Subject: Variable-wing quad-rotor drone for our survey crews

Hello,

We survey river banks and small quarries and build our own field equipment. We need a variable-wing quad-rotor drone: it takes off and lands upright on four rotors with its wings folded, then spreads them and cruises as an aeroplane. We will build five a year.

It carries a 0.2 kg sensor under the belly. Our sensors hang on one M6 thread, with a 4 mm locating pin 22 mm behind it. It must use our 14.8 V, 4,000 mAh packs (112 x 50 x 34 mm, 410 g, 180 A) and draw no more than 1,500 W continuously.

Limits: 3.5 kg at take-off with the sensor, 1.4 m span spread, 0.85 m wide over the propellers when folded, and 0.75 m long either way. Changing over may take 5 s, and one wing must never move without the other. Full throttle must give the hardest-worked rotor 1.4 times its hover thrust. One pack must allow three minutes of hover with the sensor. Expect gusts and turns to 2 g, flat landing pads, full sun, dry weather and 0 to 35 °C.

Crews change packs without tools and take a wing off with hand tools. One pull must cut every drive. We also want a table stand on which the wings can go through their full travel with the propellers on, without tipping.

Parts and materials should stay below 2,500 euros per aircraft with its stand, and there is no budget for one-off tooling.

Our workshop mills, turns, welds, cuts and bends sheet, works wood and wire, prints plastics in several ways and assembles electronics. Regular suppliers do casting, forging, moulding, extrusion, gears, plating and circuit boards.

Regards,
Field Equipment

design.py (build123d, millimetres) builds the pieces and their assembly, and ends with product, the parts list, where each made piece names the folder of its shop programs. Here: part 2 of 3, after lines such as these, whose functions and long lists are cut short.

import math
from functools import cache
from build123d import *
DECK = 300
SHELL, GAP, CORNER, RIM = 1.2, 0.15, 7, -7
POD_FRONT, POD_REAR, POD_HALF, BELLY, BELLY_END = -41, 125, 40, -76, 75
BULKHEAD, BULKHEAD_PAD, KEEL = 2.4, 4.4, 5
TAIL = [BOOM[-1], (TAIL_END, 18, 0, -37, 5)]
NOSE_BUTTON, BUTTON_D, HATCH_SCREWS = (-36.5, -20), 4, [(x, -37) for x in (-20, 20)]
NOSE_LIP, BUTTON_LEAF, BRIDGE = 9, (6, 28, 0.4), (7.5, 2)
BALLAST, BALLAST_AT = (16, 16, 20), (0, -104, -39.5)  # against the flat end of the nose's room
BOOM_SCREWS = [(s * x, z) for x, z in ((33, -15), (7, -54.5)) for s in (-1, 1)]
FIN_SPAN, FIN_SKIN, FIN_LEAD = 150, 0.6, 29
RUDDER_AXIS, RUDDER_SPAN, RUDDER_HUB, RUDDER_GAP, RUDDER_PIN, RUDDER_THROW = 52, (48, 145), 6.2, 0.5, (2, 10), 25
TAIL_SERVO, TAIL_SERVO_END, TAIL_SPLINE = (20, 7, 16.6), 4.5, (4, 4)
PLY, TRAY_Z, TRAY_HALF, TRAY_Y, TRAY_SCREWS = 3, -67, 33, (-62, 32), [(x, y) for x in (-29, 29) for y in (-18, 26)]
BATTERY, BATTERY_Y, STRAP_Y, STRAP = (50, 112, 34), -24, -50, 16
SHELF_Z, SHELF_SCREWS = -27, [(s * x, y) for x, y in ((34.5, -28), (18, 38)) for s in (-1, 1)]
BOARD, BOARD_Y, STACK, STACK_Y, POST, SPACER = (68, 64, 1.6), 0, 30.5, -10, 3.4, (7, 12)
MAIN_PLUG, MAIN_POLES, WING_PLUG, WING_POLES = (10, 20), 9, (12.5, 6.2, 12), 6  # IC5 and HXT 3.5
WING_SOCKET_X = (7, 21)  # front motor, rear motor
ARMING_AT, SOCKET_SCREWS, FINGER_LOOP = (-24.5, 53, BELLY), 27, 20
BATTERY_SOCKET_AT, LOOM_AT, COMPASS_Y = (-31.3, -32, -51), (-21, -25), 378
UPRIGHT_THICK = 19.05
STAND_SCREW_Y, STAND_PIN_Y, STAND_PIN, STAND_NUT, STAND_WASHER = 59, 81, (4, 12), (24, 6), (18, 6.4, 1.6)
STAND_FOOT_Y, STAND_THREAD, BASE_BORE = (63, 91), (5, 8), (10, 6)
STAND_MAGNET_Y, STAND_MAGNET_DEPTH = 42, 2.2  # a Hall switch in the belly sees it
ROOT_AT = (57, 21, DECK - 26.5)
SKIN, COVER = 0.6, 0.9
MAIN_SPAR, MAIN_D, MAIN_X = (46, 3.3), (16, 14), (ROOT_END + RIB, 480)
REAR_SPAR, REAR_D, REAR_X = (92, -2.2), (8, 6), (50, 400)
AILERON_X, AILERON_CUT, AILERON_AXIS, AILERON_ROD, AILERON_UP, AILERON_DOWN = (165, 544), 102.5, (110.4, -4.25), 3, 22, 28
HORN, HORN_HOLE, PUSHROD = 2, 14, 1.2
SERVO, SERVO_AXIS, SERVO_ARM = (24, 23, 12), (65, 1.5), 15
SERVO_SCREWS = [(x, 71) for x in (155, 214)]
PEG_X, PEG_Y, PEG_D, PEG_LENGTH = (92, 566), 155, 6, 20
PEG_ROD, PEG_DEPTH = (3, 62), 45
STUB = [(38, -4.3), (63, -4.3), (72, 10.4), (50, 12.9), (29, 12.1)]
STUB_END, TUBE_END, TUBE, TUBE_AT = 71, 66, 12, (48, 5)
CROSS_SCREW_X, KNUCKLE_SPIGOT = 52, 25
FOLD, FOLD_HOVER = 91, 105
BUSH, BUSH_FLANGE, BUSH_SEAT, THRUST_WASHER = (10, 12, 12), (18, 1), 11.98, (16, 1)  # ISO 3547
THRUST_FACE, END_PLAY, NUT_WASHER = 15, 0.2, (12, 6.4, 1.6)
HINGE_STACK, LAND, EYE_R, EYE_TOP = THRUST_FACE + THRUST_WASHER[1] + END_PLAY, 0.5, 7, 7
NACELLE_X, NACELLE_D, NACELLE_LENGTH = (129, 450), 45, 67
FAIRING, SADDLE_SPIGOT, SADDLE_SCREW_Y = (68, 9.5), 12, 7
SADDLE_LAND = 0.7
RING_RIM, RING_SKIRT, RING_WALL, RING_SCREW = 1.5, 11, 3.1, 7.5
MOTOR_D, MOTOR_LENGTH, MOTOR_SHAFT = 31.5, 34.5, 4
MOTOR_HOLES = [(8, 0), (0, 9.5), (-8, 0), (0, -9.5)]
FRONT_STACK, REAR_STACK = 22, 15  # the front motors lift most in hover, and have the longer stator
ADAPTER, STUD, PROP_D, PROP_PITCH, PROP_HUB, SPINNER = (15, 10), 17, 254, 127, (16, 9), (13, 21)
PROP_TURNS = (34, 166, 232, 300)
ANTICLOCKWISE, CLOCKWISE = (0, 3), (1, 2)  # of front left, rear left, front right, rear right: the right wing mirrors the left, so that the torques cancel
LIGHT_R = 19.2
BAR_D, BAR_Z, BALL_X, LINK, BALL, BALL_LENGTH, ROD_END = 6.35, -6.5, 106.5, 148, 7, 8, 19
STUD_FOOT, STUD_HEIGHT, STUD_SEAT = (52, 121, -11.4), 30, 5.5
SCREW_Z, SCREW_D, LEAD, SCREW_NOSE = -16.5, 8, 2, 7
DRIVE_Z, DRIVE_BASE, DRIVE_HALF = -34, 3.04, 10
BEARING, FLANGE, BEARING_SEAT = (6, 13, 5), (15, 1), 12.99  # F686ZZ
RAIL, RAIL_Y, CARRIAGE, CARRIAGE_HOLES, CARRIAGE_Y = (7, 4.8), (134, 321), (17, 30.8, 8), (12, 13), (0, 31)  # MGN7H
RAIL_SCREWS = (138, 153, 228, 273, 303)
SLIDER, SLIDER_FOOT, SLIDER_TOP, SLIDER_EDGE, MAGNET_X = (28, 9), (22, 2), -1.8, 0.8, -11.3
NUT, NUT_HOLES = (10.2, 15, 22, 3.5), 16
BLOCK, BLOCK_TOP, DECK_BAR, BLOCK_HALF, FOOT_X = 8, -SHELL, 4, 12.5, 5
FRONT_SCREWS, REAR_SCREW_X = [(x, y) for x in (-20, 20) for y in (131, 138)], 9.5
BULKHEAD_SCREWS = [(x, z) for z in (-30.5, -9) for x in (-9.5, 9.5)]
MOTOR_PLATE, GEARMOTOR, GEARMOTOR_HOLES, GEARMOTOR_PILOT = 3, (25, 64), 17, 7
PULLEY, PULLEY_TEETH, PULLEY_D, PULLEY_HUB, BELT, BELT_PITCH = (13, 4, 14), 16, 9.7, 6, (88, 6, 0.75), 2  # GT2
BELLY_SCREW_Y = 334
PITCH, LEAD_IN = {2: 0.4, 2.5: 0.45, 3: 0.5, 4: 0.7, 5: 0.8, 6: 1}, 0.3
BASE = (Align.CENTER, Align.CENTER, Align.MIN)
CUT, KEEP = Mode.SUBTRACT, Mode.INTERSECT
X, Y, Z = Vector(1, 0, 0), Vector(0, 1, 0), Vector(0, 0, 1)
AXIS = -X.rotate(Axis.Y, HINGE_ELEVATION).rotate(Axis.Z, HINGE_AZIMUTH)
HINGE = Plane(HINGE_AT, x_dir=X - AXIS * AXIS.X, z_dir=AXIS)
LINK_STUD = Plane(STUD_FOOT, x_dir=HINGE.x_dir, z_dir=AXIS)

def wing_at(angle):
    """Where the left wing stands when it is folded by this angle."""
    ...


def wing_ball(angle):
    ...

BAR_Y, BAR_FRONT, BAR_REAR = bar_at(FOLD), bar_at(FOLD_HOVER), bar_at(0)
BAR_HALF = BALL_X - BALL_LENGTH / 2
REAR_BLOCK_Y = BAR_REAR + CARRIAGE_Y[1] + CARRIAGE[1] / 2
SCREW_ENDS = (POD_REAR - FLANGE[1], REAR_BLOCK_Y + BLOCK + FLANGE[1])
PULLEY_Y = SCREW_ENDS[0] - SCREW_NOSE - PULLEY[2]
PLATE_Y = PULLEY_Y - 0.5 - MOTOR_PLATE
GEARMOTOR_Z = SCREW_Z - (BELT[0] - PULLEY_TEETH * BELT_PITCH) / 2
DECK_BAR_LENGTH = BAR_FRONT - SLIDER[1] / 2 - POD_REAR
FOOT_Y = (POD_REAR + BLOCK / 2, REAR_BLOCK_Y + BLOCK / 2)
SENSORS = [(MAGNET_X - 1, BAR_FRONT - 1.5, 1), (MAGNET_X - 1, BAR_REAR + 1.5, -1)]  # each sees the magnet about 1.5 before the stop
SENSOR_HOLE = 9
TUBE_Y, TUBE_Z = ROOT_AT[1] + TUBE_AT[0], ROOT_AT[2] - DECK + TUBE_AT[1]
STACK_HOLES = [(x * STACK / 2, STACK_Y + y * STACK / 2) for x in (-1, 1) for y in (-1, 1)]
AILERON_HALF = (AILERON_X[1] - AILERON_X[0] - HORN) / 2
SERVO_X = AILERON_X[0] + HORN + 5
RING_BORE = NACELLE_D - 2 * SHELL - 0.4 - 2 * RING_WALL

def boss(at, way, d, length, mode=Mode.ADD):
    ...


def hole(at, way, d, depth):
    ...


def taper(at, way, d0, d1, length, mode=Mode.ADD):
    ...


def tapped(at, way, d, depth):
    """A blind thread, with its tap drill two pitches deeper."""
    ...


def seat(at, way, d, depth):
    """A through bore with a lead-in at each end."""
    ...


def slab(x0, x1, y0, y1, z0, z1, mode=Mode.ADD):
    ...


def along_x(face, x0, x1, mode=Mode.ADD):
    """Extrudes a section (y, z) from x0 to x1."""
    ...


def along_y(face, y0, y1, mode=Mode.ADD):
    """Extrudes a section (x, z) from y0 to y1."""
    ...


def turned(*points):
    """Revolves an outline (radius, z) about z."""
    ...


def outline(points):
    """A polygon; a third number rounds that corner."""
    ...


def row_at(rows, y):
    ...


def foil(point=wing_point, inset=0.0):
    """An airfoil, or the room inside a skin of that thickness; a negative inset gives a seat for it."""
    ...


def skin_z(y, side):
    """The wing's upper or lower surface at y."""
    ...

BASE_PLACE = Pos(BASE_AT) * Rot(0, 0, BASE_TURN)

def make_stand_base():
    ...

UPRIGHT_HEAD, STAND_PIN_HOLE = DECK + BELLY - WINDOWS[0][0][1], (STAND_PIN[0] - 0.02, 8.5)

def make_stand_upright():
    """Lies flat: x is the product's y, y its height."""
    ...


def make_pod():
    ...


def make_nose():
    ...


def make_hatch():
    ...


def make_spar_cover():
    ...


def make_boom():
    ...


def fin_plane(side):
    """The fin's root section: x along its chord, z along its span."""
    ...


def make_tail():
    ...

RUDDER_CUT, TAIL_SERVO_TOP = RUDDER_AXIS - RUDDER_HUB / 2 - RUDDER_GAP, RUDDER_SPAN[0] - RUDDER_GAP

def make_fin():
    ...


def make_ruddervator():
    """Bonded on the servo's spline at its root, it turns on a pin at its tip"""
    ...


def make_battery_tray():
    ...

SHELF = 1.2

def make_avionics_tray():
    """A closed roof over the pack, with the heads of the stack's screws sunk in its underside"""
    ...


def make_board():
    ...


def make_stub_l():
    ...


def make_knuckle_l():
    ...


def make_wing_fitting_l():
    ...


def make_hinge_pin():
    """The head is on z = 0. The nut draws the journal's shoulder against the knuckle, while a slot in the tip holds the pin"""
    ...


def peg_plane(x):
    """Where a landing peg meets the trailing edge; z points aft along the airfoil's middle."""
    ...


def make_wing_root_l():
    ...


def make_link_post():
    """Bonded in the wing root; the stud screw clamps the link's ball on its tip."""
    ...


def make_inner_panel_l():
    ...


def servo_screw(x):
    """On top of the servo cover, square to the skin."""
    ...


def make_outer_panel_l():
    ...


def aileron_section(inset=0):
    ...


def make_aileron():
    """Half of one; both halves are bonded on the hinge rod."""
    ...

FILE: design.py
def make_aileron_horn():
    """The aileron's end rib with the horn"""
    y, z = AILERON_AXIS
    with BuildPart() as part:
        along_x(aileron_section(), -HORN / 2, HORN / 2)
        along_x(outline([(y - 3.2, z + 4), (y + 13, z + 2), (y + 2.5, HORN_HOLE + 3, 2), (y - 3.2, HORN_HOLE + 3, 2)]), -HORN / 2, HORN / 2)
        hole((-HORN, y, HORN_HOLE), X, PUSHROD + 0.1, 2 * HORN)
    return part.part


def make_servo_cover_l():
    """Lies on the upper skin; the servo, with its lugs cut off, is bonded to its pad"""
    (x0, y), (x1, _) = SERVO_SCREWS
    with BuildPart() as part:
        along_x(foil(inset=-COVER - GAP), x0 - 4, x1 + 4)
        along_x(foil(inset=-GAP), x0 - 4, x1 + 4, CUT)
        slab(x0 - 4, x1 + 4, 55, 87, 0, 20, KEEP)
        pad = SERVO_AXIS[1] + SERVO[2] / 2 + GAP
        along_x(outline([(61, pad), (79, pad), (81.5, skin_z(81.5, 1) + 0.4), (61, skin_z(61, 1) + 0.5)]), SERVO_X, SERVO_X + SERVO[0])
        slab(AILERON_X[0] - 4.5, AILERON_X[0] + HORN + 3.5, 50, 79, 0, 20, CUT)
        for x in (x0, x1):
            hole(servo_screw(x).offset(1).origin, -servo_screw(x).z_dir, 2.6, 3)
    return part.part


PUSHROD_SPAN = Vector(AILERON_AXIS[0] - SERVO_AXIS[0], HORN_HOLE - SERVO_AXIS[1] - SERVO_ARM)
PUSHROD_JOG, PUSHROD_R, KEEPER = 7, 1.8, (4, 1.5)


def make_pushrod():
    """Wire with a square bend at each end, which goes straight through its lever and takes a keeper"""
    span, jog = PUSHROD_SPAN.length, PUSHROD_JOG / 2
    with BuildPart() as part:
        with BuildLine() as path:
            FilletPolyline((jog, 0), (-jog, 0), (-jog, span), (jog, span), radius=PUSHROD_R)
        with BuildSketch(Plane.YZ.offset(jog)):
            Circle(PUSHROD / 2)
        sweep(path=path.line)
    return part.part


def make_landing_peg():
    """A cap on the carbon rod that takes the landing into the wing."""
    with BuildPart() as part:
        Cylinder(PEG_D / 2, PEG_LENGTH, align=BASE)
        fillet(part.edges().sort_by(Axis.Z)[-1], 2)
        hole((0, 0, 0), Z, PEG_ROD[0] + 0.1, PEG_ROD[1] - PEG_DEPTH)
    return part.part


# Nacelles: z points forward along the thrust line, y is the wing's upper side

NACELLE = Plane((0, 0, 0), x_dir=X, z_dir=-Y)


def fairing_side(inset):
    length, tip = FAIRING
    r = NACELLE_D / 2 - inset
    with BuildSketch() as sketch:
        with BuildLine():
            Polyline((tip - inset, -length), (0, -length), (0, 0), (r, 0))
            TangentArc((r, 0), (tip - inset, -length), tangent=(0, -1))
        make_face()
    return sketch.sketch


def saddle_tip(side):
    """What would run out to a feather edge on the wing's upper or lower skin."""
    length, tip = FAIRING
    fall = NACELLE_D / 2 - tip
    sweep = (length**2 + fall**2) / (2 * fall)
    spread = lambda y: (NACELLE_D / 2 - sweep + math.sqrt(sweep**2 - y**2)) ** 2 - (side * skin_z(y, side) + SADDLE_LAND) ** 2
    end = next(y / 2 for y in range(2 * length, 0, -1) if spread(y / 2) > 0)
    edge = [(math.sqrt(spread(end - back)), back - end) for back in (3, 10, 20)] + [(NACELLE_D / 2, -14)]
    edge = [(-x, z) for x, z in edge[::-1]] + [(0, -end)] + edge
    with BuildSketch() as sketch:
        with BuildLine():
            Spline(edge)
            Polyline(edge[-1], (edge[-1][0], -length), (edge[0][0], -length), edge[0])
        make_face()
    return sketch.sketch


def make_saddle():
    spigot = NACELLE_D - 2 * SHELL - 0.3
    with BuildPart() as part:
        revolve(Plane.XZ * fairing_side(0), Axis.Z)
        revolve(Plane.XZ * fairing_side(1.6), Axis.Z, mode=CUT)
        boss((0, 0, -3), Z, spigot, SADDLE_SPIGOT + 3)
        hole((0, 0, -3), Z, spigot - 3.6, SADDLE_SPIGOT + 3)
        extrude(NACELLE.location.inverse() * Plane.YZ.location * foil(inset=-0.1), amount=NACELLE_D, both=True, mode=CUT)
        for side in (-1, 1):
            along_y(saddle_tip(side), 0, side * NACELLE_D, CUT)
        for angle in (45, 135, 225, 315):
            way = X.rotate(Axis.Z, angle)
            boss(way * 18, Z, 5.2, SADDLE_SPIGOT)
            hole(way * 14 + Z * SADDLE_SCREW_Y, way, 1.7, 10)
    return part.part


ESC_PAD = NACELLE_D / 2 - SHELL - 1.6


def make_nacelle_tube():
    with BuildPart() as part:
        Cylinder(NACELLE_D / 2, NACELLE_LENGTH, align=BASE)
        Hole(NACELLE_D / 2 - SHELL)
        # Pad for the speed controller and the cooling air's outlets on the outboard side
        along_y(outline([(-ESC_PAD, 18), (-ESC_PAD, 52), (-ESC_PAD - 1.8, 54), (-ESC_PAD - 1.8, 16)]), -6.5, 6.5)
        for y in (-6, 0, 6):
            hole((15, y, 18), X, 4, 10)
        for angle in (45, 135, 225, 315):
            way = X.rotate(Axis.Z, angle)
            hole(way * 20 + Z * SADDLE_SCREW_Y, way, 2.6, 5)
        for angle in RING_ANGLES:
            way = X.rotate(Axis.Z, angle)
            hole(way * 20 + Z * (NACELLE_LENGTH - RING_SCREW), way, 3.4, 5)
    return part.part


RING_ANGLES = (180, 60, 300)
RING_FLOOR, RING_CENTRE, VENT_D = 2, 7, 5.4
RING_GROOVE = (1.3, 3, 1.9)  # place, width and depth; it saves weight
RING_VENTS = [tuple(X.rotate(Axis.Z, angle) * 15.2)[:2] for angle in (30, 90, 150, 210, 270, 330)]


def make_motor_ring():
    """Its rim lies on z = 0."""
    r, skirt, (land, width, depth) = NACELLE_D / 2, RING_BORE / 2 + RING_WALL, RING_GROOVE
    with BuildPart() as part:
        turned((RING_CENTRE / 2, RING_RIM), (r, RING_RIM), (r, 0), (skirt, 0), (skirt, -land), (skirt - depth, -land),
               (skirt - depth, -land - width), (skirt, -land - width), (skirt, 0.5 - RING_SKIRT), (skirt - 0.5, -RING_SKIRT),
               (RING_BORE / 2, -RING_SKIRT), (RING_BORE / 2, RING_RIM - RING_FLOOR), (RING_CENTRE / 2, RING_RIM - RING_FLOOR))
        for at in MOTOR_HOLES:
            hole((*at, RING_RIM), -Z, 3.4, RING_FLOOR)
        for at in RING_VENTS:
            hole((*at, RING_RIM), -Z, VENT_D, RING_FLOOR)
        for angle in RING_ANGLES:
            way = X.rotate(Axis.Z, angle)
            hole(way * (RING_BORE / 2 - 1) - Z * RING_SCREW, way, 3, 5)
    return part.part


ADAPTER_BORE, ADAPTER_FLANGE, ADAPTER_SCALLOP, STUD_THREAD = 7.5, 4, 4.8, 11
ADAPTER_HOLES = [X.rotate(Axis.Z, angle) * 5.5 for angle in (90, 210, 330)]
STUD_RELIEF = (4.6, 2)


def make_prop_adapter():
    """Centred by the motor's shaft and bolted to its bell; the propeller covers the screws."""
    d, high = ADAPTER
    with BuildPart() as part:
        turned((0, 0), (d / 2 - LEAD_IN, 0), (d / 2, LEAD_IN), (d / 2, high), (3, high), (3, high + STUD - 0.7), (2.3, high + STUD), (0, high + STUD))
        hole((0, 0, 0), Z, MOTOR_SHAFT, ADAPTER_BORE + 0.5)
        for at in ADAPTER_HOLES:
            with BuildSketch(Plane.XY.offset(ADAPTER_FLANGE)):
                SlotCenterPoint(2 * at, at, ADAPTER_SCALLOP)
            extrude(amount=high - ADAPTER_FLANGE, dir=Z, mode=CUT)
            hole(at, Z, 2.2, ADAPTER_FLANGE)
    return part.part


def make_prop_adapter_lh():
    """For a clockwise propeller: the left-hand thread starts in a relief"""
    d, width = STUD_RELIEF
    end = ADAPTER[1] + STUD - STUD_THREAD
    with BuildPart() as part:
        add(make_prop_adapter())
        with BuildSketch(Plane.XY.offset(end)):
            Circle(4)
            Circle(d / 2, mode=CUT)
        extrude(amount=-width, mode=CUT)
    return part.part


SPINNER_THREAD, SPINNER_BAR, SPINNER_NOSE = 9, 15.5, 1.5
SPINNER_HOLE, SPINNER_SPOT_D, SPINNER_SPOT_Y = 2, 3.175, 2.8  # the tommy bar's hole, between two spot faces


def spinner_side():
    """The ogive's foot, middle and end (radius, height)."""
    r, high = SPINNER[0] / 2, SPINNER[1]
    return [(r, 3), (r - 1.25, 3 + (high - 3) * 0.52), (SPINNER_NOSE, high)]


def make_spinner():
    foot, middle, end = spinner_side()
    with BuildPart() as part:
        with BuildSketch(Plane.XZ):
            with BuildLine():
                Polyline(end, (0, end[1]), (0, 0), (foot[0], 0), foot)
                ThreePointArc(foot, middle, end)
            make_face()
        revolve(axis=Axis.Z)
        hole((0, 0, 0), Z, 6, SPINNER_THREAD)
        hole((0, 0, 0), Z, 5, SPINNER_THREAD + 2.5)
        hole((0, -foot[0], SPINNER_BAR), Y, SPINNER_HOLE, SPINNER[0])
        for side in (-1, 1):
            hole((0, side * SPINNER_SPOT_Y, SPINNER_BAR), Y * side, SPINNER_SPOT_D, foot[0])
    return part.part


# Fold drive. The blocks lie as they are milled: x across, y up, z forward from the rear face

def drive_base_outline():
    """With a tab for each limit switch on its right side."""
    side = [(-DRIVE_HALF, POD_REAR + 0.2, 1)]
    for x, y, way in SENSORS:
        y0, y1 = sorted((y - way * 3, y + way * (SENSOR_HOLE + 4)))
        side += [(-DRIVE_HALF, y0, 1), (x - 4, y0, 1), (x - 4, y1, 1), (-DRIVE_HALF, y1, 1)]
    end = BELLY_SCREW_Y + 4
    return [(DRIVE_HALF, POD_REAR + 0.2, 1), (DRIVE_HALF, end, 1), (-DRIVE_HALF, end, 1), *side[::-1]]


BASE_TAPS = [(0, y, 2) for y in RAIL_SCREWS] + [(x, y + way * SENSOR_HOLE, 2) for x, y, way in SENSORS] + [(0, BELLY_SCREW_Y, 2.5)]
SINK = 6.8


def make_drive_base():
    with BuildPart() as part:
        extrude(outline(drive_base_outline()), amount=DRIVE_BASE, dir=Z)
        for x, y, d in BASE_TAPS:
            hole((x, y, 0), Z, d, DRIVE_BASE)
        for x in (-FOOT_X, FOOT_X):
            for y in FOOT_Y:
                hole((x, y, 0), Z, 3.4, DRIVE_BASE)
            for y in FOOT_Y[1:]:
                taper((x, y, 0), Z, SINK, 0, SINK / 2, CUT)
    return part.part


BLOCK_OUTLINE = [(-BLOCK_HALF, DRIVE_Z, 0), (BLOCK_HALF, DRIVE_Z, 0), (BLOCK_HALF, BLOCK_TOP, 0), (-BLOCK_HALF, BLOCK_TOP, 0)]
DECK_BAR_HALF = 24
FRONT_OUTLINE = BLOCK_OUTLINE[:2] + [(s * x, z, r) for s, way in ((1, 1), (-1, -1)) for x, z, r in
                                     [(BLOCK_HALF, BLOCK_TOP - DECK_BAR, 4.2), (DECK_BAR_HALF, BLOCK_TOP - DECK_BAR, 0), (DECK_BAR_HALF, BLOCK_TOP, 0)][::way]]
FOOT_THREAD, DECK_THREAD = 6, 5.7


def block_threads(thick, top):
    for side in (-1, 1):
        tapped((side * FOOT_X, DRIVE_Z, thick / 2), Y, 3, FOOT_THREAD)
        if top:
            tapped((side * REAR_SCREW_X, BLOCK_TOP, thick / 2), -Y, 2.5, DECK_THREAD)


def make_front_block():
    """Its top bar carries the spar cover and is the slider's front stop."""
    with BuildPart() as part:
        extrude(outline(FRONT_OUTLINE), amount=BLOCK, dir=Z)
        slab(-DECK_BAR_HALF, DECK_BAR_HALF, BLOCK_TOP - DECK_BAR, BLOCK_TOP, BLOCK - DECK_BAR_LENGTH, 0)
        seat((0, SCREW_Z, 0), Z, BEARING_SEAT, BLOCK)
        for x, z in BULKHEAD_SCREWS:
            hole((x, z, 0), Z, 3, BLOCK)
        for x, y in FRONT_SCREWS:
            hole((x, BLOCK_TOP, POD_REAR + BLOCK - y), -Y, 2.5, DECK_BAR + 1)
        block_threads(BLOCK, False)
    return part.part


def make_rear_block():
    with BuildPart() as part:
        extrude(outline(BLOCK_OUTLINE), amount=BLOCK, dir=Z)
        seat((0, SCREW_Z, 0), Z, BEARING_SEAT, BLOCK)
        block_threads(BLOCK, True)
    return part.part


PLATE_POST, PLATE_DEPTH = (6.3, DRIVE_Z - 1, TUBE_Z - TUBE / 2 - 0.2), POD_REAR - BULKHEAD_PAD - PLATE_Y
PLATE_OUTLINE = [(-BLOCK_HALF, GEARMOTOR_Z - 9, 4), (BLOCK_HALF, GEARMOTOR_Z - 9, 4), (BLOCK_HALF, PLATE_POST[2], 0), (-BLOCK_HALF, PLATE_POST[2], 0)]


def make_motor_plate():
    """Its two posts straddle the belt and are screwed to the front block; the play in their holes sets the belt's tension."""
    inner, low, top = PLATE_POST
    back = PLATE_DEPTH - MOTOR_PLATE
    with BuildPart() as part:
        extrude(Plane.XY.offset(back) * outline(PLATE_OUTLINE), amount=MOTOR_PLATE, dir=Z)
        seat((0, GEARMOTOR_Z, back), Z, GEARMOTOR_PILOT, MOTOR_PLATE)
        for side in (-1, 1):
            slab(side * inner, side * BLOCK_HALF, low, top, 0, back)
            hole((side * GEARMOTOR_HOLES / 2, GEARMOTOR_Z, back), Z, 3.4, MOTOR_PLATE)
            taper((side * GEARMOTOR_HOLES / 2, GEARMOTOR_Z, back), Z, SINK, 0, SINK / 2, CUT)
        for x, z in BULKHEAD_SCREWS[:2]:
            hole((x, z, 0), Z, 3.6, PLATE_DEPTH)
    return part.part


SLIDER_Z = DRIVE_Z + CARRIAGE[2]
CARRIAGE_SCREWS = [(x * CARRIAGE_HOLES[0] / 2, y * CARRIAGE_HOLES[1] / 2) for x in (-1, 1) for y in (-1, 1)]
SLIDER_SCREWS = [(x, y + middle) for middle in CARRIAGE_Y for x, y in CARRIAGE_SCREWS]
SLIDER_ENDS, SLIDER_CHANNEL = (CARRIAGE_Y[0] - SLIDER_FOOT[0] / 2, CARRIAGE_Y[1] + SLIDER_FOOT[0] / 2), CARRIAGE[0] + 0.15
MAGNET = (3, 2)


def make_slider():
    """Two carriages are screwed into the channel under its foot, with 0.15 of room, and take uneven pull on the links as a pair of side forces."""
    (width, thick), high, sole = SLIDER, SLIDER_FOOT[1], SLIDER_Z - SLIDER_EDGE
    with BuildPart() as part:
        slab(-width / 2, width / 2, *SLIDER_ENDS, sole, SLIDER_Z + high)
        slab(-SLIDER_CHANNEL / 2, SLIDER_CHANNEL / 2, *SLIDER_ENDS, sole, SLIDER_Z, CUT)
        slab(-width / 2, width / 2, -thick / 2, thick / 2, SLIDER_Z, SLIDER_TOP)
        hole((-width, 0, BAR_Z), X, BAR_D + 0.03, 2 * width)
        hole((0, -thick / 2, SCREW_Z), Y, NUT[0] + 0.1, thick)
        for side in (-1, 1):
            hole((side * NUT_HOLES / 2, -thick / 2, SCREW_Z), Y, 3, thick)
        for x, y in SLIDER_SCREWS:
            hole((x, y, SLIDER_Z), Z, 2.4, high)
        hole((MAGNET_X, 0, sole), Z, MAGNET[0] + 0.1, MAGNET[1])
    return part.part


ROD_THREAD = 9


def tapped_rod(length):
    Cylinder(BAR_D / 2, length)
    for side in (-1, 1):
        tapped((0, 0, side * length / 2), -Z * side, 3, ROD_THREAD)


def make_crossbar():
    """Quenched and tempered bar, bonded in the slider with retaining compound: nothing notches it where it bends most."""
    with BuildPart() as part:
        tapped_rod(2 * BAR_HALF)
    return part.part


def make_link_rod():
    with BuildPart() as part:
        tapped_rod(LINK - 2 * ROD_END)
    return part.part


def mirrored(make):
    with BuildPart() as part:
        add(make())
        mirror(about=Plane.YZ, mode=Mode.REPLACE)
    return part.part


def make_stub_r():
    return mirrored(make_stub_l)


def make_knuckle_r():
    return mirrored(make_knuckle_l)


def make_wing_fitting_r():
    return mirrored(make_wing_fitting_l)


def make_wing_root_r():
    return mirrored(make_wing_root_l)


def make_inner_panel_r():
    return mirrored(make_inner_panel_l)


def make_outer_panel_r():
    return mirrored(make_outer_panel_l)


def make_servo_cover_r():
    return mirrored(make_servo_cover_l)


# Bought parts

HEADS = {  # head diameter and height by thread
    "ISO4762": {2: (3.8, 2), 3: (5.5, 3), 5: (8.5, 5)},
    "ISO7380": {2.5: (4.7, 1.4), 3: (5.7, 1.65)},
    "ISO7045": {2: (4, 1.6)},
    "ISO10642": {3: (6.72, 1.86)},
    "TAPPING": {2.2: (4.2, 1.8), 2.9: (5.5, 2.4)},
}


def make_screw(standard, d, length):
    r = d / 2
    tip = [(0, -length), (0.1 * d, -length), (r, 0.8 * d - length)] if standard == "TAPPING" else [(0, -length), (0.38 * d, -length), (r, 0.12 * d - length)]
    head, high = HEADS[standard][d] if standard in HEADS else (d, 0)
    rim = head / 2
    crown = {"ISO4762": [(r, 0), (rim, 0), (rim, high), (0, high)], "ISO10642": [(r, -high), (rim, 0), (0, 0)], "ISO4026": [(r, 0), (0, 0)]}
    dome = [(r, 0), (rim, 0), (rim, 0.25 * high), (0.8 * rim, 0.7 * high), (0.5 * rim, high), (0, high)]
    with BuildPart() as part:
        turned(*tip, *crown.get(standard, dome))
        with BuildSketch(Plane.XY.offset(0 if standard in ("ISO10642", "ISO4026") else high)):
            RegularPolygon(0.25 * d if standard == "ISO4026" else 0.32 * d, 6, major_radius=False)
        extrude(amount=-0.35 * d, mode=CUT)
    return part.part


def make_locknut(d):
    flats, body, high = {3: (5.5, 2.4, 4), 5: (8, 4.7, 6.2), 6: (10, 5.2, 7)}[d]
    with BuildPart() as part:
        with BuildSketch():
            RegularPolygon(flats / 2, 6, major_radius=False)
        extrude(amount=body)
        taper((0, 0, body), Z, 0.94 * flats, 0.8 * flats, high - body)
        hole((0, 0, 0), Z, d, high)
    return part.part


def make_stand_screw():
    with BuildPart() as part:
        with BuildSketch():
            RegularPolygon(5, 6, major_radius=False, rotation=30)
        extrude(amount=4)
        turned((0, -30), (2.4, -30), (3, -29.4), (3, 0), (0, 0))
    return part.part


def make_stand_nut():
    d, high = STAND_NUT
    with BuildPart() as part:
        turned((3, 0), (d / 4, 0), (d / 4, 1), (d / 2 - 0.5, 1), (d / 2, 1.5), (d / 2, high - 0.5), (d / 2 - 0.5, high), (3, high))
    return part.part


def make_snap_button():
    """The leaf lies under z = 0, and its far end is bonded to the nose's lip."""
    width, length, thick = BUTTON_LEAF
    with BuildPart() as part:
        boss((0, 0, 0), Z, BUTTON_D, 2 * SHELL + GAP + 0.6)
        fillet(part.edges().sort_by(Axis.Z)[-1], 1.1)
        slab(-width / 2, width / 2, width / 2 - length, width / 2, -thick, 0)
    return part.part


def make_hinge_bush():
    bore, outside, length = BUSH
    with BuildPart() as part:
        Cylinder(outside / 2, length, align=BASE)
        Cylinder(BUSH_FLANGE[0] / 2, BUSH_FLANGE[1], align=BASE)
        Hole(bore / 2)
    return part.part


SPACER_THREAD = 4.5


def make_damping_spacer():
    """A threaded steel bush in each end, and only rubber between them."""
    with BuildPart() as part:
        boss((0, 0, 0), Z, *SPACER)
        hole((0, 0, 0), Z, 3, SPACER_THREAD)
        hole((0, 0, SPACER[1]), -Z, 3, SPACER_THREAD)
    return part.part


def make_sleeve(outside, inside, length):
    with BuildPart() as part:
        Cylinder(outside / 2, length, align=BASE)
        if inside:
            Hole(inside / 2)
    return part.part


def make_module(width, length, high):
    with BuildPart() as part:
        Box(width, length, high, align=BASE)
        fillet(part.edges().filter_by(Axis.Z), 1.5)
    return part.part


def make_bearing_outer():
    bore, outside, width = BEARING
    with BuildPart() as part:
        Cylinder(outside / 2, width, align=BASE)
        Cylinder(FLANGE[0] / 2, FLANGE[1], align=BASE)
        Hole(4.15)
        for z, way in ((0, Z), (width, -Z)):
            hole((0, 0, z), way, 11, 0.3)
    return part.part


def make_carry_through():
    half = ROOT_AT[0] + TUBE_END
    with BuildPart() as part:
        Box(2 * half, TUBE, TUBE)
        Box(2 * half, TUBE - 2, TUBE - 2, mode=CUT)
        for side in (-1, 1):
            hole((side * (ROOT_AT[0] + CROSS_SCREW_X), 0, 0), -Z, 3.4, TUBE)
    return part.part


def make_motor_stator(stack):
    low, top = 18 - stack / 2, 18 + stack / 2
    with BuildPart() as part:
        turned((2.03, 0), (13, 0), (14.8, 2), (14.8, 5.5), (5, 5.5), (5, low), (13, low), (13, top), (5, top), (5, 29.9), (2.03, 29.9))
        for at in MOTOR_HOLES:
            hole((*at, 0), Z, 3, 5)
    return part.part


def make_motor_rotor():
    r, end = MOTOR_D / 2, MOTOR_LENGTH + ADAPTER_BORE - 0.7
    with BuildPart() as part:
        turned((0, 0.5), (2, 0.5), (2, 30), (13.4, 30), (13.4, 6), (r, 6), (r, MOTOR_LENGTH - 3.5), (10.5, MOTOR_LENGTH), (2, MOTOR_LENGTH), (2, end), (0, end))
        with Locations((0, 0, 29)), PolarLocations(11, 5):
            Cylinder(2.6, 6, align=BASE, mode=CUT)
        for at in ADAPTER_HOLES:
            hole(at + Z * MOTOR_LENGTH, -Z, 2, 4.5)
    return part.part


# Radius, chord, thickness, sweep
BLADE = [(4.5, 9, 5, 0), (18, 14, 4, 0), (32, 23, 3, 1.5), (48, 26, 2.4, 2), (66, 23.5, 1.9, 1.2), (86, 18.5, 1.4, 0), (107, 12.5, 1, -1.2), (PROP_D / 2, 5.5, 0.7, -2.5)]


def blade_section(radius, chord, thick, ahead, hand):
    twist = min(math.degrees(math.atan(PROP_PITCH / (2 * math.pi * radius))), 8 + 0.7 * radius)
    place = lambda u, v: Vector(hand * (ahead + u * chord), v * thick).rotate(Axis.Z, hand * twist) + Y * (PROP_HUB[1] / 2)
    with BuildSketch(Plane.YZ.offset(radius)) as sketch:
        with BuildLine():
            ThreePointArc(place(-0.5, 0.1), place(0, 0.6), place(0.5, 0.1))
            Line(place(0.5, 0.1), place(0.5, -0.1))
            ThreePointArc(place(0.5, -0.1), place(0, -0.4), place(-0.5, -0.1))
            Line(place(-0.5, -0.1), place(-0.5, 0.1))
        make_face()
    return sketch.sketch


def make_propeller(hand):
    d, high = PROP_HUB
    with BuildPart() as blade:
        loft([blade_section(*row, hand) for row in BLADE])
    with BuildPart() as part:
        Cylinder(d / 2, high, align=BASE)
        with PolarLocations(0, 2):
            add(blade.part)
        hole((0, 0, 0), Z, 6.1, high)
    return part.part


def make_light():
    with BuildPart() as part:
        Cylinder(2.8, 6.5, align=BASE)
        fillet(part.edges().sort_by(Axis.Z)[-1], 2.6)
    return part.part


def make_servo_case():
    """The shaft stands on z; the case lies below z = 0."""
    high, length, thick = SERVO
    with BuildPart() as part:
        slab(-thick / 2, thick / 2, -5.5, length - 5.5, -high, 0)
        boss((0, 0, 0), Z, 10, 2)
        hole((0, 0, 2), -Z, 4.05, 6)
    return part.part


def make_servo_arm():
    z = SERVO_X - AILERON_X[0] - HORN
    with BuildPart() as part:
        boss((0, 0, -3.9), Z, 4, 6)
        boss((0, 0, 2.1), Z, 7, z + HORN - 2.1)
        with BuildSketch(Plane.XY.offset(z)):
            SlotCenterPoint((0, SERVO_ARM / 2), (0, SERVO_ARM), 4.2)
        extrude(amount=HORN)
        hole((0, SERVO_ARM, z), Z, PUSHROD + 0.1, HORN)
    return part.part


def make_tail_servo():
    """The shaft stands on z; the case lies below z = 0."""
    length, thick, high = TAIL_SERVO
    with BuildPart() as part:
        slab(TAIL_SERVO_END - length, TAIL_SERVO_END, -thick / 2, thick / 2, -high, 0)
        hole((0, 0, 0), -Z, TAIL_SPLINE[0] + 0.05, 6)
    return part.part


def make_gearmotor():
    """Face on z = 0, shaft toward +z."""
    d, length = GEARMOTOR
    with BuildPart() as part:
        turned((0, -length), (10, -length), (10, 11 - length), (d / 2 - 0.3, 11 - length), (d / 2 - 0.3, -21), (d / 2, -21), (d / 2, 0), (3.48, 0), (3.48, 2.5), (0, 2.5))
        hole((0, 0, 2.5), -Z, 4.05, 10)
        for side in (-1, 1):
            hole((side * GEARMOTOR_HOLES / 2, 0, 0), -Z, 3, 6)
    return part.part


def make_gearmotor_shaft():
    with BuildPart() as part:
        boss((0, 0, -7.4), Z, 3.98, 20.4)
        slab(-2, 2, 1.5, 2, 4, 13, CUT)
    return part.part


def make_pulley():
    """Hub first; its teeth, and the belt's, are drawn plain"""
    d, bore, length = PULLEY
    with BuildPart() as part:
        turned((bore / 2, 0), (d / 2, 0), (d / 2, PULLEY_HUB), (PULLEY_D / 2, PULLEY_HUB), (PULLEY_D / 2, length - 1), (d / 2, length - 1), (d / 2, length), (bore / 2, length))
        hole((0, 0, PULLEY_HUB / 2), Y, 3, d)
    return part.part


def make_belt():
    _, width, thick = BELT
    centres = SCREW_Z - GEARMOTOR_Z
    with BuildPart() as part:
        with BuildSketch():
            SlotCenterPoint((0, -centres / 2), (0, 0), PULLEY_D + 2 * thick)
            SlotCenterPoint((0, -centres / 2), (0, 0), PULLEY_D, mode=CUT)
        extrude(amount=width)
    return part.part


SCREW_SPAN = SCREW_ENDS[1] - SCREW_ENDS[0]


def make_lead_screw():
    """From the front bearing's outer face toward -z, with turned ends; its thread is drawn plain"""
    r, width, rear, tip = BEARING[0] / 2 - 0.003, BEARING[2], -SCREW_SPAN, SCREW_NOSE + PULLEY[2]
    with BuildPart() as part:
        turned((0, tip), (1.99, tip), (1.99, SCREW_NOSE), (2.5, SCREW_NOSE), (2.5, -0.5), (r, -0.5), (r, -width), (SCREW_D / 2, -width),
               (SCREW_D / 2, rear + width), (r, rear + width), (r, rear + 0.5), (2.5, rear + 0.5), (2.5, rear - SCREW_NOSE), (0, rear - SCREW_NOSE))
        slab(-2, 2, 1.5, 2, tip - PULLEY_HUB, tip, CUT)
    return part.part


def make_lead_nut():
    """Its flange bears on z = 0."""
    body, length, flange, thick = NUT
    with BuildPart() as part:
        Cylinder(flange / 2, thick, align=(Align.CENTER, Align.CENTER, Align.MAX))
        Box(flange, body + 0.3, 2 * thick, mode=KEEP)
        boss((0, 0, -thick - 1.5), Z, body, length)
        hole((0, 0, -length), Z, SCREW_D + 0.1, 2 * length)
        for side in (-1, 1):
            hole((side * NUT_HOLES / 2, 0, 0), -Z, 3.4, thick)
    return part.part


def make_rail():
    width, high = RAIL
    with BuildPart() as part:
        slab(-width / 2, width / 2, *RAIL_Y, 0, high)
        for side in (-1, 1):
            slab(side * (width / 2 - 0.6), side * width, *RAIL_Y, 2.6, 3.8, CUT)
        for y in range(RAIL_SCREWS[0], RAIL_Y[1] - 3, 15):
            hole((0, y, 0), Z, 2.4, high)
            hole((0, y, high), -Z, 4.2, 2.3)
    return part.part


def make_carriage():
    width, length, high = CARRIAGE
    with BuildPart() as part:
        slab(-width / 2, width / 2, -length / 2, length / 2, 1.5, high)
        slab(-RAIL[0] / 2 - 0.03, RAIL[0] / 2 + 0.03, -length, length, 0, RAIL[1] + 0.03, CUT)
        for side in (-1, 1):
            slab(side * (RAIL[0] / 2 - 0.57), side * (RAIL[0] / 2 + 1), -length / 2, length / 2, 2.63, 3.77)
        for x, y in CARRIAGE_SCREWS:
            hole((x, y, high), -Z, 2, 2.8)
    return part.part


def make_limit_switch():
    """A Hall sensor on its board: the slider's magnet passes 1.2 above it, and nothing presses it."""
    with BuildPart() as part:
        slab(-3, 3, -2.5, SENSOR_HOLE + 3, 0, 1.6)
        slab(-2.5, 2.5, -2, 2, 1.6, 6)
        hole((0, SENSOR_HOLE, 0), Z, 2.3, 1.6)
    return part.part


ROD_END_STUD = 7.5


def make_rod_end():
    with BuildPart() as part:
        Cylinder(5, 3)
        slab(-2.6, 2.6, 0, 10, -1.5, 1.5)
        taper((0, 7.5, 0), Y, 3, BAR_D, 3.5)
        boss((0, 11, 0), Y, BAR_D, ROD_END - 11)
        boss((0, ROD_END, 0), Y, 3, ROD_END_STUD)
        Sphere(BALL / 2 + 0.02, mode=CUT)
    return part.part


def make_rod_end_ball():
    with BuildPart() as part:
        Sphere(BALL / 2)
        Cylinder(2.05, BALL_LENGTH)
        Hole(1.55)
    return part.part


def make_strap():
    width, _, high = BATTERY
    with BuildPart() as part:
        slab(-width / 2 - 1, width / 2 + 1, -STRAP / 2, STRAP / 2, -1, PLY + high + 1)
        slab(-width / 2, width / 2, -STRAP / 2, STRAP / 2, 0, PLY + high, CUT)
    return part.part


def make_flight_controller():
    with BuildPart() as part:
        with BuildSketch():
            RectangleRounded(STACK + 6.5, STACK + 6.5, 3)
            with GridLocations(STACK, STACK, 2, 2):
                Circle(1.6, mode=CUT)
        extrude(amount=1.6)
        slab(-7, 7, -7, 7, 1.6, 3.2)
        for angle in range(0, 360, 90):
            with Locations(Rot(0, 0, angle) * Pos(0, 15.5, 1.6)):
                Box(16, 5, 4.2, align=BASE)
    return part.part


SOCKET_BACK = 18


def make_socket(panel):
    """IC5, its mouth toward +z; a panel socket's flange lies on z = 0, and its solder cups stand free behind it."""
    thick, wide = MAIN_PLUG
    with BuildPart() as part:
        slab(-thick / 2, thick / 2, -wide / 2, wide / 2, 5 * panel - SOCKET_BACK, 2)
        if panel:
            slab(-7, 7, -SOCKET_SCREWS / 2 - 3, SOCKET_SCREWS / 2 + 3, 0, 2)
            for side in (-1, 1):
                hole((0, side * SOCKET_SCREWS / 2, 0), Z, 2.5, 2)
                boss((0, side * MAIN_POLES / 2, -SOCKET_BACK), Z, 6, 5)
        slab(1 - thick / 2, thick / 2 - 1, 1 - wide / 2, wide / 2 - 1, -7, 2, CUT)
    return part.part


PLUG_BACK = 14

def make_plug(loop):
    """IC5; an arming plug's pins are joined by a sleeved loop that takes a finger."""
    thick, wide = MAIN_PLUG
    with BuildPart() as part:
        slab(0.98 - thick / 2, thick / 2 - 0.98, 1 - wide / 2, wide / 2 - 1, -7, 2)
        slab(-thick / 2, thick / 2, -wide / 2, wide / 2, 2, PLUG_BACK)
        fillet(part.edges().filter_by(Axis.X).group_by(Axis.Z)[-1], 1)
        if loop:
            boss((-2.5, 0, PLUG_BACK + FINGER_LOOP / 2 - 1), X, FINGER_LOOP + 10, 5)
            hole((-thick, 0, PLUG_BACK + FINGER_LOOP / 2 - 1), X, FINGER_LOOP, 2 * thick)
    return part.part


def make_wing_socket():
    """HXT 3.5, lying on z = 0 with its mouth on y = 0; the sleeves' two sizes key it."""
    wide, high, length = WING_PLUG
    with BuildPart() as part:
        slab(-wide / 2, wide / 2, -length, 0, 0, high)
        for side, d in ((-1, 5), (1, 4.4)):
            hole((side * WING_POLES / 2, 0, high / 2), -Y, d, 8)
    return part.part


def make_wing_plug():
    wide, high, length = WING_PLUG
    with BuildPart() as part:
        with BuildSketch(Plane.XZ):
            with Locations((0, high / 2)):
                SlotOverall(wide, high)
        extrude(amount=length, dir=Y)
        for side, d in ((-1, 5), (1, 4.4)):
            boss((side * WING_POLES / 2, 0, high / 2), -Y, d + 0.03, 7.5)
    return part.part


# Places

def frame(origin, z_dir, x_dir=None):
    return Plane(Vector(origin), x_dir=x_dir, z_dir=z_dir).location


def across(place):
    """The same place on the right side, for a mirrored piece or one that is symmetric about its own yz plane."""
    flip = lambda v: Vector(-v.X, v.Y, v.Z)
    plane = Plane(place)
    return frame(flip(plane.origin), flip(plane.z_dir), -flip(plane.x_dir))


def pair(*places):
    """These places on the left side, then on the right."""
    return [*places, *map(across, places)]


def point(place, *at):
    return [round(v, 3) for v in (place * Pos(*at or (0, 0, 0))).position]


def way(place, *direction):
    return [round(v, 5) for v in ((place * Pos(*direction)).position - place.position).normalized()]


# Cables: a way is a list of stops, each a body's name, a point and, where it is set, the heading there

def stops(name, place, *points):
    placed = lambda at: (place * Pos(*at)).position
    return [(name, placed(at[:3]), (placed(at[3:]) - place.position).normalized() if at[3:] else None) for at in points]


def headings(route):
    legs = [b[1] - a[1] for a, b in zip(route, route[1:])]
    smooth = [(a.normalized() * b.length + b.normalized() * a.length).normalized() for a, b in zip(legs, legs[1:])]
    ways = [found if stop[2] is None else stop[2] for stop, found in zip(route, [legs[0].normalized(), *smooth, legs[-1].normalized()])]
    for end, near in ((0, 1), (-1, -2)):
        if route[end][2] is None:
            leg = legs[end].normalized()
            ways[end] = 2 * leg * leg.dot(ways[near]) - ways[near]
    return ways


def beside(route, right, up):
    """The way of one wire in a loom."""
    top, wire = Z, []
    for (name, at, _), heading in zip(route, headings(route)):
        top = (top - heading * top.dot(heading)).normalized()
        wire.append((name, at + heading.cross(top) * right + top * up, heading))
    return wire


def cable(d, colour, route, side=1):
    flip = lambda v: [round(side * v.X, 3), round(v.Y, 3), round(v.Z, 3)]
    name = lambda body: body if body == "frame" else f"{body} {'L' if side > 0 else 'R'}"
    return {"d": d, "finish": f"{colour} rubber", "through": [[name(body), flip(at), flip(heading)] for (body, at, _), heading in zip(route, headings(route))]}


if __name__ == "__main__":
    body, spread, wing = Pos(0, 0, DECK), wing_at(0), wing_at(FOLD)
    forward, down = frame((0, 0, 0), -Y, X), Rot(0, 180, 0)
    slider = body * Pos(0, BAR_Y, 0)
    on_screw = lambda y: body * Pos(0, y, SCREW_Z) * forward
    aft = lambda y: on_screw(y) * down
    hinge = spread * HINGE.location
    bearings = [aft(SCREW_ENDS[0]), on_screw(SCREW_ENDS[1])]
    gearmotor = body * Pos(0, PLATE_Y, GEARMOTOR_Z) * forward * down
    pulleys = [body * Pos(0, PULLEY_Y, z) * forward * down for z in (SCREW_Z, GEARMOTOR_Z)]
    fins = [body * fin_plane(side).location for side in (1, -1)]
    pegs = pair(*[wing * peg_plane(x).location for x in PEG_X])
    saddles = pair(*[wing * Pos(x, 0, 0) * NACELLE.location for x in NACELLE_X])
    pods = [place * Rot(0, 0, 180 * (k > 1)) for k, place in enumerate(saddles)]
    motors = [place * Pos(0, 0, NACELLE_LENGTH + RING_RIM) for place in pods]
    rotors = [place * Rot(0, 0, -turn if k > 1 else turn) for k, (place, turn) in enumerate(zip(motors, PROP_TURNS))]
    hubs = [place * Pos(0, 0, MOTOR_LENGTH + ADAPTER[1]) for place in rotors]
    lights = [place * Pos(0, LIGHT_R if k > 1 else -LIGHT_R, 0) for k, place in enumerate(motors)]
    radial = lambda angle, z: Rot(0, 0, angle) * frame((NACELLE_D / 2, 0, z), X, Y)
    top_ball, low_ball = Vector(BALL_X, BAR_Y, DECK + BAR_Z), wing_ball(FOLD)
    link = (top_ball - low_ball).normalized()
    rod_end = lambda at, toward, bolt: frame(at, toward.cross(bolt).cross(toward), toward.cross(bolt))
    stud = wing * LINK_STUD.location
    servo = wing * Pos(SERVO_X, *SERVO_AXIS)
    pushrod = wing * Pos(AILERON_X[0] + HORN / 2, SERVO_AXIS[0], SERVO_AXIS[1] + SERVO_ARM) * Rot(math.degrees(math.atan2(PUSHROD_SPAN.Y, PUSHROD_SPAN.X)), 0, 0)
    spanwise = lambda x, at: wing * frame((x, *at), X, Y)
    board_z = SHELF_Z + SHELF + POST
    controller_z = board_z + BOARD[2] + SPACER[1]
    arming, battery_socket = body * frame(ARMING_AT, -Z, X), body * Pos(BATTERY_SOCKET_AT) * forward
    wing_sockets = [body * Pos(side * x, BOARD_Y + BOARD[1] / 2, board_z + BOARD[2]) for side in (1, -1) for x in WING_SOCKET_X]
    on_wall = lambda side, y, z: body * frame((side * (POD_HALF - SHELL), y, z), -X * side, Y)
    sensors = [body * Pos(x, y, DRIVE_Z) * Rot(0, 0, 90 - 90 * side) for x, y, side in SENSORS]

    fin, ruddervator, post, knuckle_pin = make_fin(), make_ruddervator(), make_link_post(), make_hinge_pin()
    aileron, horn, wire, peg = make_aileron(), make_aileron_horn(), make_pushrod(), make_landing_peg()
    saddle, tube, ring, adapter, spinner, rod = make_saddle(), make_nacelle_tube(), make_motor_ring(), make_prop_adapter(), make_spinner(), make_link_rod()
    adapter_lh, spinner_lh = make_prop_adapter_lh(), make_spinner()  # left-hand threads, which a clockwise propeller's drag tightens
    outer, inner = make_bearing_outer(), make_sleeve(8.2, BEARING[0], BEARING[2])
    stator, rotor, front_stator, front_rotor = make_motor_stator(REAR_STACK), make_motor_rotor(), make_motor_stator(FRONT_STACK), make_motor_rotor()
    right_hand, left_hand = make_propeller(1), make_propeller(-1)
    bush, washer, carriage, pulley = make_hinge_bush(), make_sleeve(THRUST_WASHER[0], BUSH[0], THRUST_WASHER[1]), make_carriage(), make_pulley()
    tail_servo, tail_shaft, tail_pin = make_tail_servo(), make_sleeve(TAIL_SPLINE[0], 0, TAIL_SPLINE[1] + 5.9), make_sleeve(RUDDER_PIN[0], 0, RUDDER_PIN[1])
    keeper, peg_rod, button = make_sleeve(KEEPER[0], PUSHROD - 0.04, KEEPER[1]), make_sleeve(PEG_ROD[0], 0, PEG_ROD[1]), make_snap_button()
    wing_socket, wing_plug = make_wing_socket(), make_wing_plug()
    controller, light, servo_case, servo_arm = make_module(13, 32, 7), make_light(), make_servo_case(), make_servo_arm()
    eye, ball, switch, rubber = make_rod_end(), make_rod_end_ball(), make_limit_switch(), make_damping_spacer()
    magnet = make_sleeve(MAGNET[0], 0, MAGNET[1])
    main_spar, rear_spar = make_sleeve(*MAIN_D, MAIN_X[1] - MAIN_X[0]), make_sleeve(*REAR_D, REAR_X[1] - REAR_X[0])
    aileron_rod = make_sleeve(AILERON_ROD, 0, AILERON_X[1] - AILERON_X[0] + 20)
    SCREWS = {"Foot screw": ("ISO4762", 5, 12), "Frame screw": ("ISO7380", 3, 8), "Sunk screw": ("ISO10642", 3, 8), "Plate screw": ("ISO7380", 3, 30),
              "Deck screw": ("ISO7380", 2.5, 6), "Rail screw": ("ISO4762", 2, 5), "Small screw": ("ISO7045", 2, 4), "Adapter screw": ("ISO4762", 2, 8),
              "Set screw": ("ISO4026", 3, 5), "Cross screw": ("ISO7380", 3, 12), "Bar screw": ("ISO4762", 3, 16), "Stud screw": ("ISO4762", 3, 35),
              "Motor screw": ("ISO7380", 3, 6), "Ring screw": ("ISO7380", 3, 5), "Cover screw": ("TAPPING", 2.2, 6.5), "Tray screw": ("TAPPING", 2.9, 9.5),
              "Bulkhead screw": ("ISO7380", 3, 12), "Post screw": ("ISO10642", 3, 10), "Stack screw": ("ISO7380", 3, 5)}
    screw = {name: make_screw(*size) for name, size in SCREWS.items()}
    nut3, nut5, nut6, nut_washer = make_locknut(3), make_locknut(5), make_locknut(6), make_sleeve(*NUT_WASHER)

    assembly = Compound(children=[
        BASE_PLACE * make_stand_base(),  # Stand base-1
        frame((UPRIGHT_THICK / 2, 0, 0), X, Y) * make_stand_upright(),  # Stand upright-1
        *[Pos(0, y, BASE_BORE[1]) * down * screw["Foot screw"] for y in STAND_FOOT_Y],  # Foot screw
        body * make_pod(),  # Pod-1
        body * Pos(0, STAND_SCREW_Y, BELLY + KEEL) * make_sleeve(*STAND_WASHER),  # Stand washer-1
        body * Pos(0, STAND_SCREW_Y, BELLY + KEEL + STAND_WASHER[2]) * make_stand_screw(),  # Stand screw-1
        body * Pos(0, STAND_SCREW_Y, BELLY - UPRIGHT_HEAD) * down * make_stand_nut(),  # Stand nut-1
        body * Pos(0, STAND_PIN_Y, BELLY - STAND_PIN_HOLE[1] + 1) * make_sleeve(STAND_PIN[0], 0, STAND_PIN[1]),  # Stand pin-1
        body * make_nose(),  # Nose-1
        body * frame(BALLAST_AT, Y, X) * make_module(*BALLAST),  # Ballast-1
        *[body * frame((s * (POD_HALF - 2 * SHELL - GAP), *NOSE_BUTTON), X * s, Y * s) * button for s in (1, -1)],  # Snap button
        body * make_hatch(),  # Hatch-1
        body * make_spar_cover(),  # Spar cover-1
        body * make_boom(),  # Boom-1
        body * make_tail(),  # Tail-1
        *[place * fin for place in fins],  # Fin
        *[place * ruddervator for place in fins],  # Ruddervator
        *[place * Pos(RUDDER_AXIS, 0, TAIL_SERVO_TOP) * tail_servo for place in fins],  # Tail servo
        *[place * Pos(RUDDER_AXIS, 0, TAIL_SERVO_TOP + TAIL_SPLINE[1]) * down * tail_shaft for place in fins],  # Tail servo shaft
        *[place * Pos(RUDDER_AXIS, 0, FIN_SPAN) * down * tail_pin for place in fins],  # Ruddervator pin
        body * Pos(0, TUBE_Y, TUBE_Z) * make_carry_through(),  # Carry-through-1
        spread * make_stub_l(),  # Stub L-1
        across(spread) * make_stub_r(),  # Stub R-1

        body * Pos(0, 0, DRIVE_Z - DRIVE_BASE) * make_drive_base(),  # Drive base-1
        body * Pos(0, POD_REAR + BLOCK, 0) * forward * make_front_block(),  # Front block-1
        body * Pos(0, REAR_BLOCK_Y + BLOCK, 0) * forward * make_rear_block(),  # Rear block-1
        body * Pos(0, PLATE_Y + PLATE_DEPTH, 0) * forward * make_motor_plate(),  # Motor plate-1
        body * Pos(0, 0, DRIVE_Z) * make_rail(),  # Rail-1
        *[slider * Pos(0, y, DRIVE_Z) * carriage for y in CARRIAGE_Y],  # Carriage
        slider * make_slider(),  # Slider-1
        slider * frame((0, 0, BAR_Z), X, Y) * make_crossbar(),  # Crossbar-1
        slider * Pos(MAGNET_X, 0, SLIDER_Z - SLIDER_EDGE) * magnet,  # Magnet-1
        Pos(0, STAND_MAGNET_Y, DECK + BELLY - STAND_MAGNET_DEPTH) * magnet,  # Magnet-2
        on_screw(SCREW_ENDS[0]) * make_lead_screw(),  # Lead screw-1
        on_screw(BAR_Y + SLIDER[1] / 2) * make_lead_nut(),  # Lead nut-1
        *[place * pulley for place in pulleys],  # Pulley
        pulleys[0] * Pos(0, 0, PULLEY_HUB + 0.5) * make_belt(),  # Belt-1
        gearmotor * make_gearmotor(),  # Gearmotor-1
        gearmotor * make_gearmotor_shaft(),  # Gearmotor shaft-1
        *[place * switch for place in sensors],  # Limit switch
        body * frame((0, STAND_MAGNET_Y, BELLY + SHELL + 6), -Z, Y) * switch,  # Limit switch-3
        *[body * Pos(0, y, DRIVE_Z + RAIL[1] - 2.3) * screw["Rail screw"] for y in RAIL_SCREWS],  # Rail screw
        *[slider * Pos(x, y, SLIDER_Z + SLIDER_FOOT[1]) * screw["Small screw"] for x, y in SLIDER_SCREWS],  # Small screw
        *[place * Pos(0, SENSOR_HOLE, 1.6) * screw["Small screw"] for place in sensors],  # Small screw
        *[aft(BAR_Y + SLIDER[1] / 2 + NUT[3]) * Pos(s * NUT_HOLES / 2, 0, 0) * screw["Frame screw"] for s in (-1, 1)],  # Frame screw
        *[body * Pos(x, FOOT_Y[0], DRIVE_Z - DRIVE_BASE) * down * screw["Frame screw"] for x in (-FOOT_X, FOOT_X)],  # Frame screw
        *[body * Pos(x, POD_REAR - BULKHEAD_PAD, z) * forward * screw["Bulkhead screw"] for x, z in BULKHEAD_SCREWS[2:]],  # Bulkhead screw
        *[body * Pos(x, PLATE_Y, z) * forward * screw["Plate screw"] for x, z in BULKHEAD_SCREWS[:2]],  # Plate screw
        *[body * Pos(x, y, DRIVE_Z - DRIVE_BASE + 0.04) * down * screw["Sunk screw"] for y in FOOT_Y[1:] for x in (-FOOT_X, FOOT_X)],  # Sunk screw
        *[gearmotor * Pos(s * GEARMOTOR_HOLES / 2, 0, MOTOR_PLATE - 0.04) * screw["Sunk screw"] for s in (-1, 1)],  # Sunk screw
        *[place * frame((0, PULLEY[0] / 2, PULLEY_HUB / 2), Y, X) * screw["Set screw"] for place in pulleys],  # Set screw
        *[body * Pos(x, POD_REAR - BULKHEAD, z) * forward * screw["Tray screw"] for x, z in BOOM_SCREWS],  # Tray screw
        *[body * Pos(x, y, 0) * screw["Deck screw"] for x, y in FRONT_SCREWS + [(s * REAR_SCREW_X, y) for y in FOOT_Y[1:] for s in (-1, 1)]],  # Deck screw
        body * Pos(0, BELLY_SCREW_Y, row_at(TAIL, BELLY_SCREW_Y)[3]) * down * screw["Deck screw"],  # Deck screw-7

        *[place * outer for place in bearings],  # Bearing outer
        *[place * inner for place in bearings],  # Bearing inner
        spread * make_knuckle_l(),  # Knuckle L-1
        across(spread) * make_knuckle_r(),  # Knuckle R-1
        *[place * knuckle_pin for place in pair(hinge * Pos(0, 0, -HINGE_STACK))],  # Hinge pin
        *[place * bush for place in pair(hinge * down)],  # Hinge bush
        *[place * washer for place in pair(hinge * Pos(0, 0, -HINGE_STACK))],  # Thrust washer
        *[place * nut_washer for place in pair(hinge * Pos(0, 0, EYE_TOP))],  # Washer M6
        *[place * nut6 for place in pair(hinge * Pos(0, 0, EYE_TOP + NUT_WASHER[2]))],  # Locknut M6
        *[place * down * nut5 for place in bearings],  # Locknut M5
        *[place * screw["Cross screw"] for place in pair(spread * Pos(CROSS_SCREW_X, TUBE_AT[0], STUB[0][1]) * down)],  # Cross screw

        wing * make_wing_fitting_l(),  # Wing fitting L-1
        across(wing) * make_wing_fitting_r(),  # Wing fitting R-1
        wing * make_wing_root_l(),  # Wing root L-1
        across(wing) * make_wing_root_r(),  # Wing root R-1
        wing * make_inner_panel_l(),  # Inner panel L-1
        across(wing) * make_inner_panel_r(),  # Inner panel R-1
        wing * make_outer_panel_l(),  # Outer panel L-1
        across(wing) * make_outer_panel_r(),  # Outer panel R-1
        *[place * main_spar for place in pair(spanwise(MAIN_X[0], MAIN_SPAR))],  # Main spar
        *[place * rear_spar for place in pair(spanwise(REAR_X[0], REAR_SPAR))],  # Rear spar
        *[place * aileron_rod for place in pair(spanwise(AILERON_X[0] - 10, AILERON_AXIS))],  # Aileron rod
        *[place * aileron for place in pair(*[wing * Pos(AILERON_X[0] + HORN + k * AILERON_HALF, 0, 0) for k in (0.5, 1.5)])],  # Aileron
        *[place * horn for place in pair(wing * Pos(AILERON_X[0] + HORN / 2, 0, 0))],  # Aileron horn
        pushrod * wire,  # Pushrod-1
        across(pushrod) * down * wire,  # Pushrod-2
        *[place * keeper for place in pair(*[pushrod * frame((HORN / 2 + 0.1, y, 0), X, Y) for y in (0, PUSHROD_SPAN.length)])],  # Pushrod keeper
        wing * make_servo_cover_l(),  # Servo cover L-1
        across(wing) * make_servo_cover_r(),  # Servo cover R-1
        *[place * servo_case for place in pair(servo * frame((0, 0, 0), -X, Z))],  # Servo
        *[place * servo_arm for place in pair(servo * frame((0, 0, 0), -X, -Y))],  # Servo arm
        *[place * screw["Cover screw"] for place in pair(*[wing * servo_screw(x).location for x, _ in SERVO_SCREWS])],  # Cover screw
        *[place * peg for place in pegs],  # Landing peg
        *[place * Pos(0, 0, -PEG_DEPTH) * peg_rod for place in pegs],  # Peg rod

        *[place * saddle for place in saddles],  # Saddle
        *[place * tube for place in pods],  # Nacelle tube
        *[place * Pos(0, 0, NACELLE_LENGTH) * ring for place in pods],  # Motor ring
        *[place * frame((-ESC_PAD, 0, 35), X, Y) * controller for place in pods],  # Speed controller
        *[place * front_stator for place in motors[::2]],  # Front motor stator
        *[place * front_rotor for place in rotors[::2]],  # Front motor rotor
        *[place * stator for place in motors[1::2]],  # Motor stator
        *[place * rotor for place in rotors[1::2]],  # Motor rotor
        *[rotors[k] * Pos(0, 0, MOTOR_LENGTH) * adapter for k in ANTICLOCKWISE],  # Prop adapter
        *[rotors[k] * Pos(0, 0, MOTOR_LENGTH) * adapter_lh for k in CLOCKWISE],  # Prop adapter LH
        *[hubs[k] * right_hand for k in ANTICLOCKWISE],  # Propeller CCW
        *[hubs[k] * left_hand for k in CLOCKWISE],  # Propeller CW
        *[hubs[k] * Pos(0, 0, PROP_HUB[1]) * spinner for k in ANTICLOCKWISE],  # Spinner
        *[hubs[k] * Pos(0, 0, PROP_HUB[1]) * spinner_lh for k in CLOCKWISE],  # Spinner LH
        *[place * light for place in lights[:2]],  # Green light
        *[place * light for place in lights[2:]],  # Red light
        *[place * Pos(at + Z * (MOTOR_LENGTH + ADAPTER_FLANGE)) * screw["Adapter screw"] for place in rotors for at in ADAPTER_HOLES],  # Adapter screw
        *[place * Pos(*at, -RING_FLOOR) * down * screw["Motor screw"] for place in motors for at in MOTOR_HOLES],  # Motor screw
        *[place * radial(angle, NACELLE_LENGTH - RING_SCREW) * screw["Ring screw"] for place in pods for angle in RING_ANGLES],  # Ring screw
        *[place * radial(angle, SADDLE_SCREW_Y) * screw["Cover screw"] for place in pods for angle in (45, 135, 225, 315)],  # Cover screw

        *[place * rod for place in pair(frame((top_ball + low_ball) / 2, link))],  # Link rod
        *[place * eye for place in pair(rod_end(top_ball, -link, X), rod_end(low_ball, link, AXIS))],  # Rod end
        *[place * ball for place in pair(frame(top_ball, X, Y), stud * Pos(0, 0, STUD_HEIGHT))],  # Rod end ball
        *[place * screw["Bar screw"] for place in pair(frame(top_ball + X * BALL_LENGTH / 2, X, Y))],  # Bar screw
        *[place * post for place in pair(stud * Pos(0, 0, STUD_SEAT))],  # Link post
        *[place * screw["Stud screw"] for place in pair(stud * Pos(0, 0, STUD_SEAT) * down)],  # Stud screw
        *[place * nut3 for place in pair(stud * Pos(0, 0, STUD_HEIGHT + BALL_LENGTH / 2))],  # Locknut M3

        body * Pos(0, 0, TRAY_Z) * make_battery_tray(),  # Battery tray-1
        *[body * Pos(x, y, TRAY_Z + PLY) * screw["Tray screw"] for x, y in TRAY_SCREWS],  # Tray screw
        body * Pos(0, BATTERY_Y, TRAY_Z + PLY) * make_module(*BATTERY),  # Battery-1
        body * Pos(0, STRAP_Y, TRAY_Z) * make_strap(),  # Battery strap-1
        body * Pos(0, 0, SHELF_Z) * make_avionics_tray(),  # Avionics tray-1
        *[body * Pos(x, y, SHELF_Z + SHELF) * screw["Tray screw"] for x, y in SHELF_SCREWS],  # Tray screw
        body * Pos(0, 0, board_z) * make_board(),  # Power board-1
        *[place * wing_socket for place in wing_sockets],  # Wing socket
        *[place * wing_plug for place in wing_sockets],  # Wing plug
        *[body * Pos(x, y, SHELF_Z + 0.04) * down * screw["Post screw"] for x, y in STACK_HOLES],  # Post screw
        *[body * Pos(x, y, board_z + BOARD[2]) * rubber for x, y in STACK_HOLES],  # Damping spacer
        body * Pos(0, STACK_Y, controller_z) * make_flight_controller(),  # Flight controller-1
        *[body * Pos(x, y, controller_z + 1.6) * screw["Stack screw"] for x, y in STACK_HOLES],  # Stack screw
        body * Pos(0, 102, -SHELL) * down * make_module(22, 22, 8),  # Satellite receiver-1
        body * Pos(0, COMPASS_Y, -SHELL) * down * make_module(14, 14, 4),  # Compass-1
        on_wall(1, 26, -50) * make_module(20, 13, 5),  # Radio receiver-1
        on_wall(1, -4, -50) * make_module(28, 18, 6),  # Telemetry radio-1
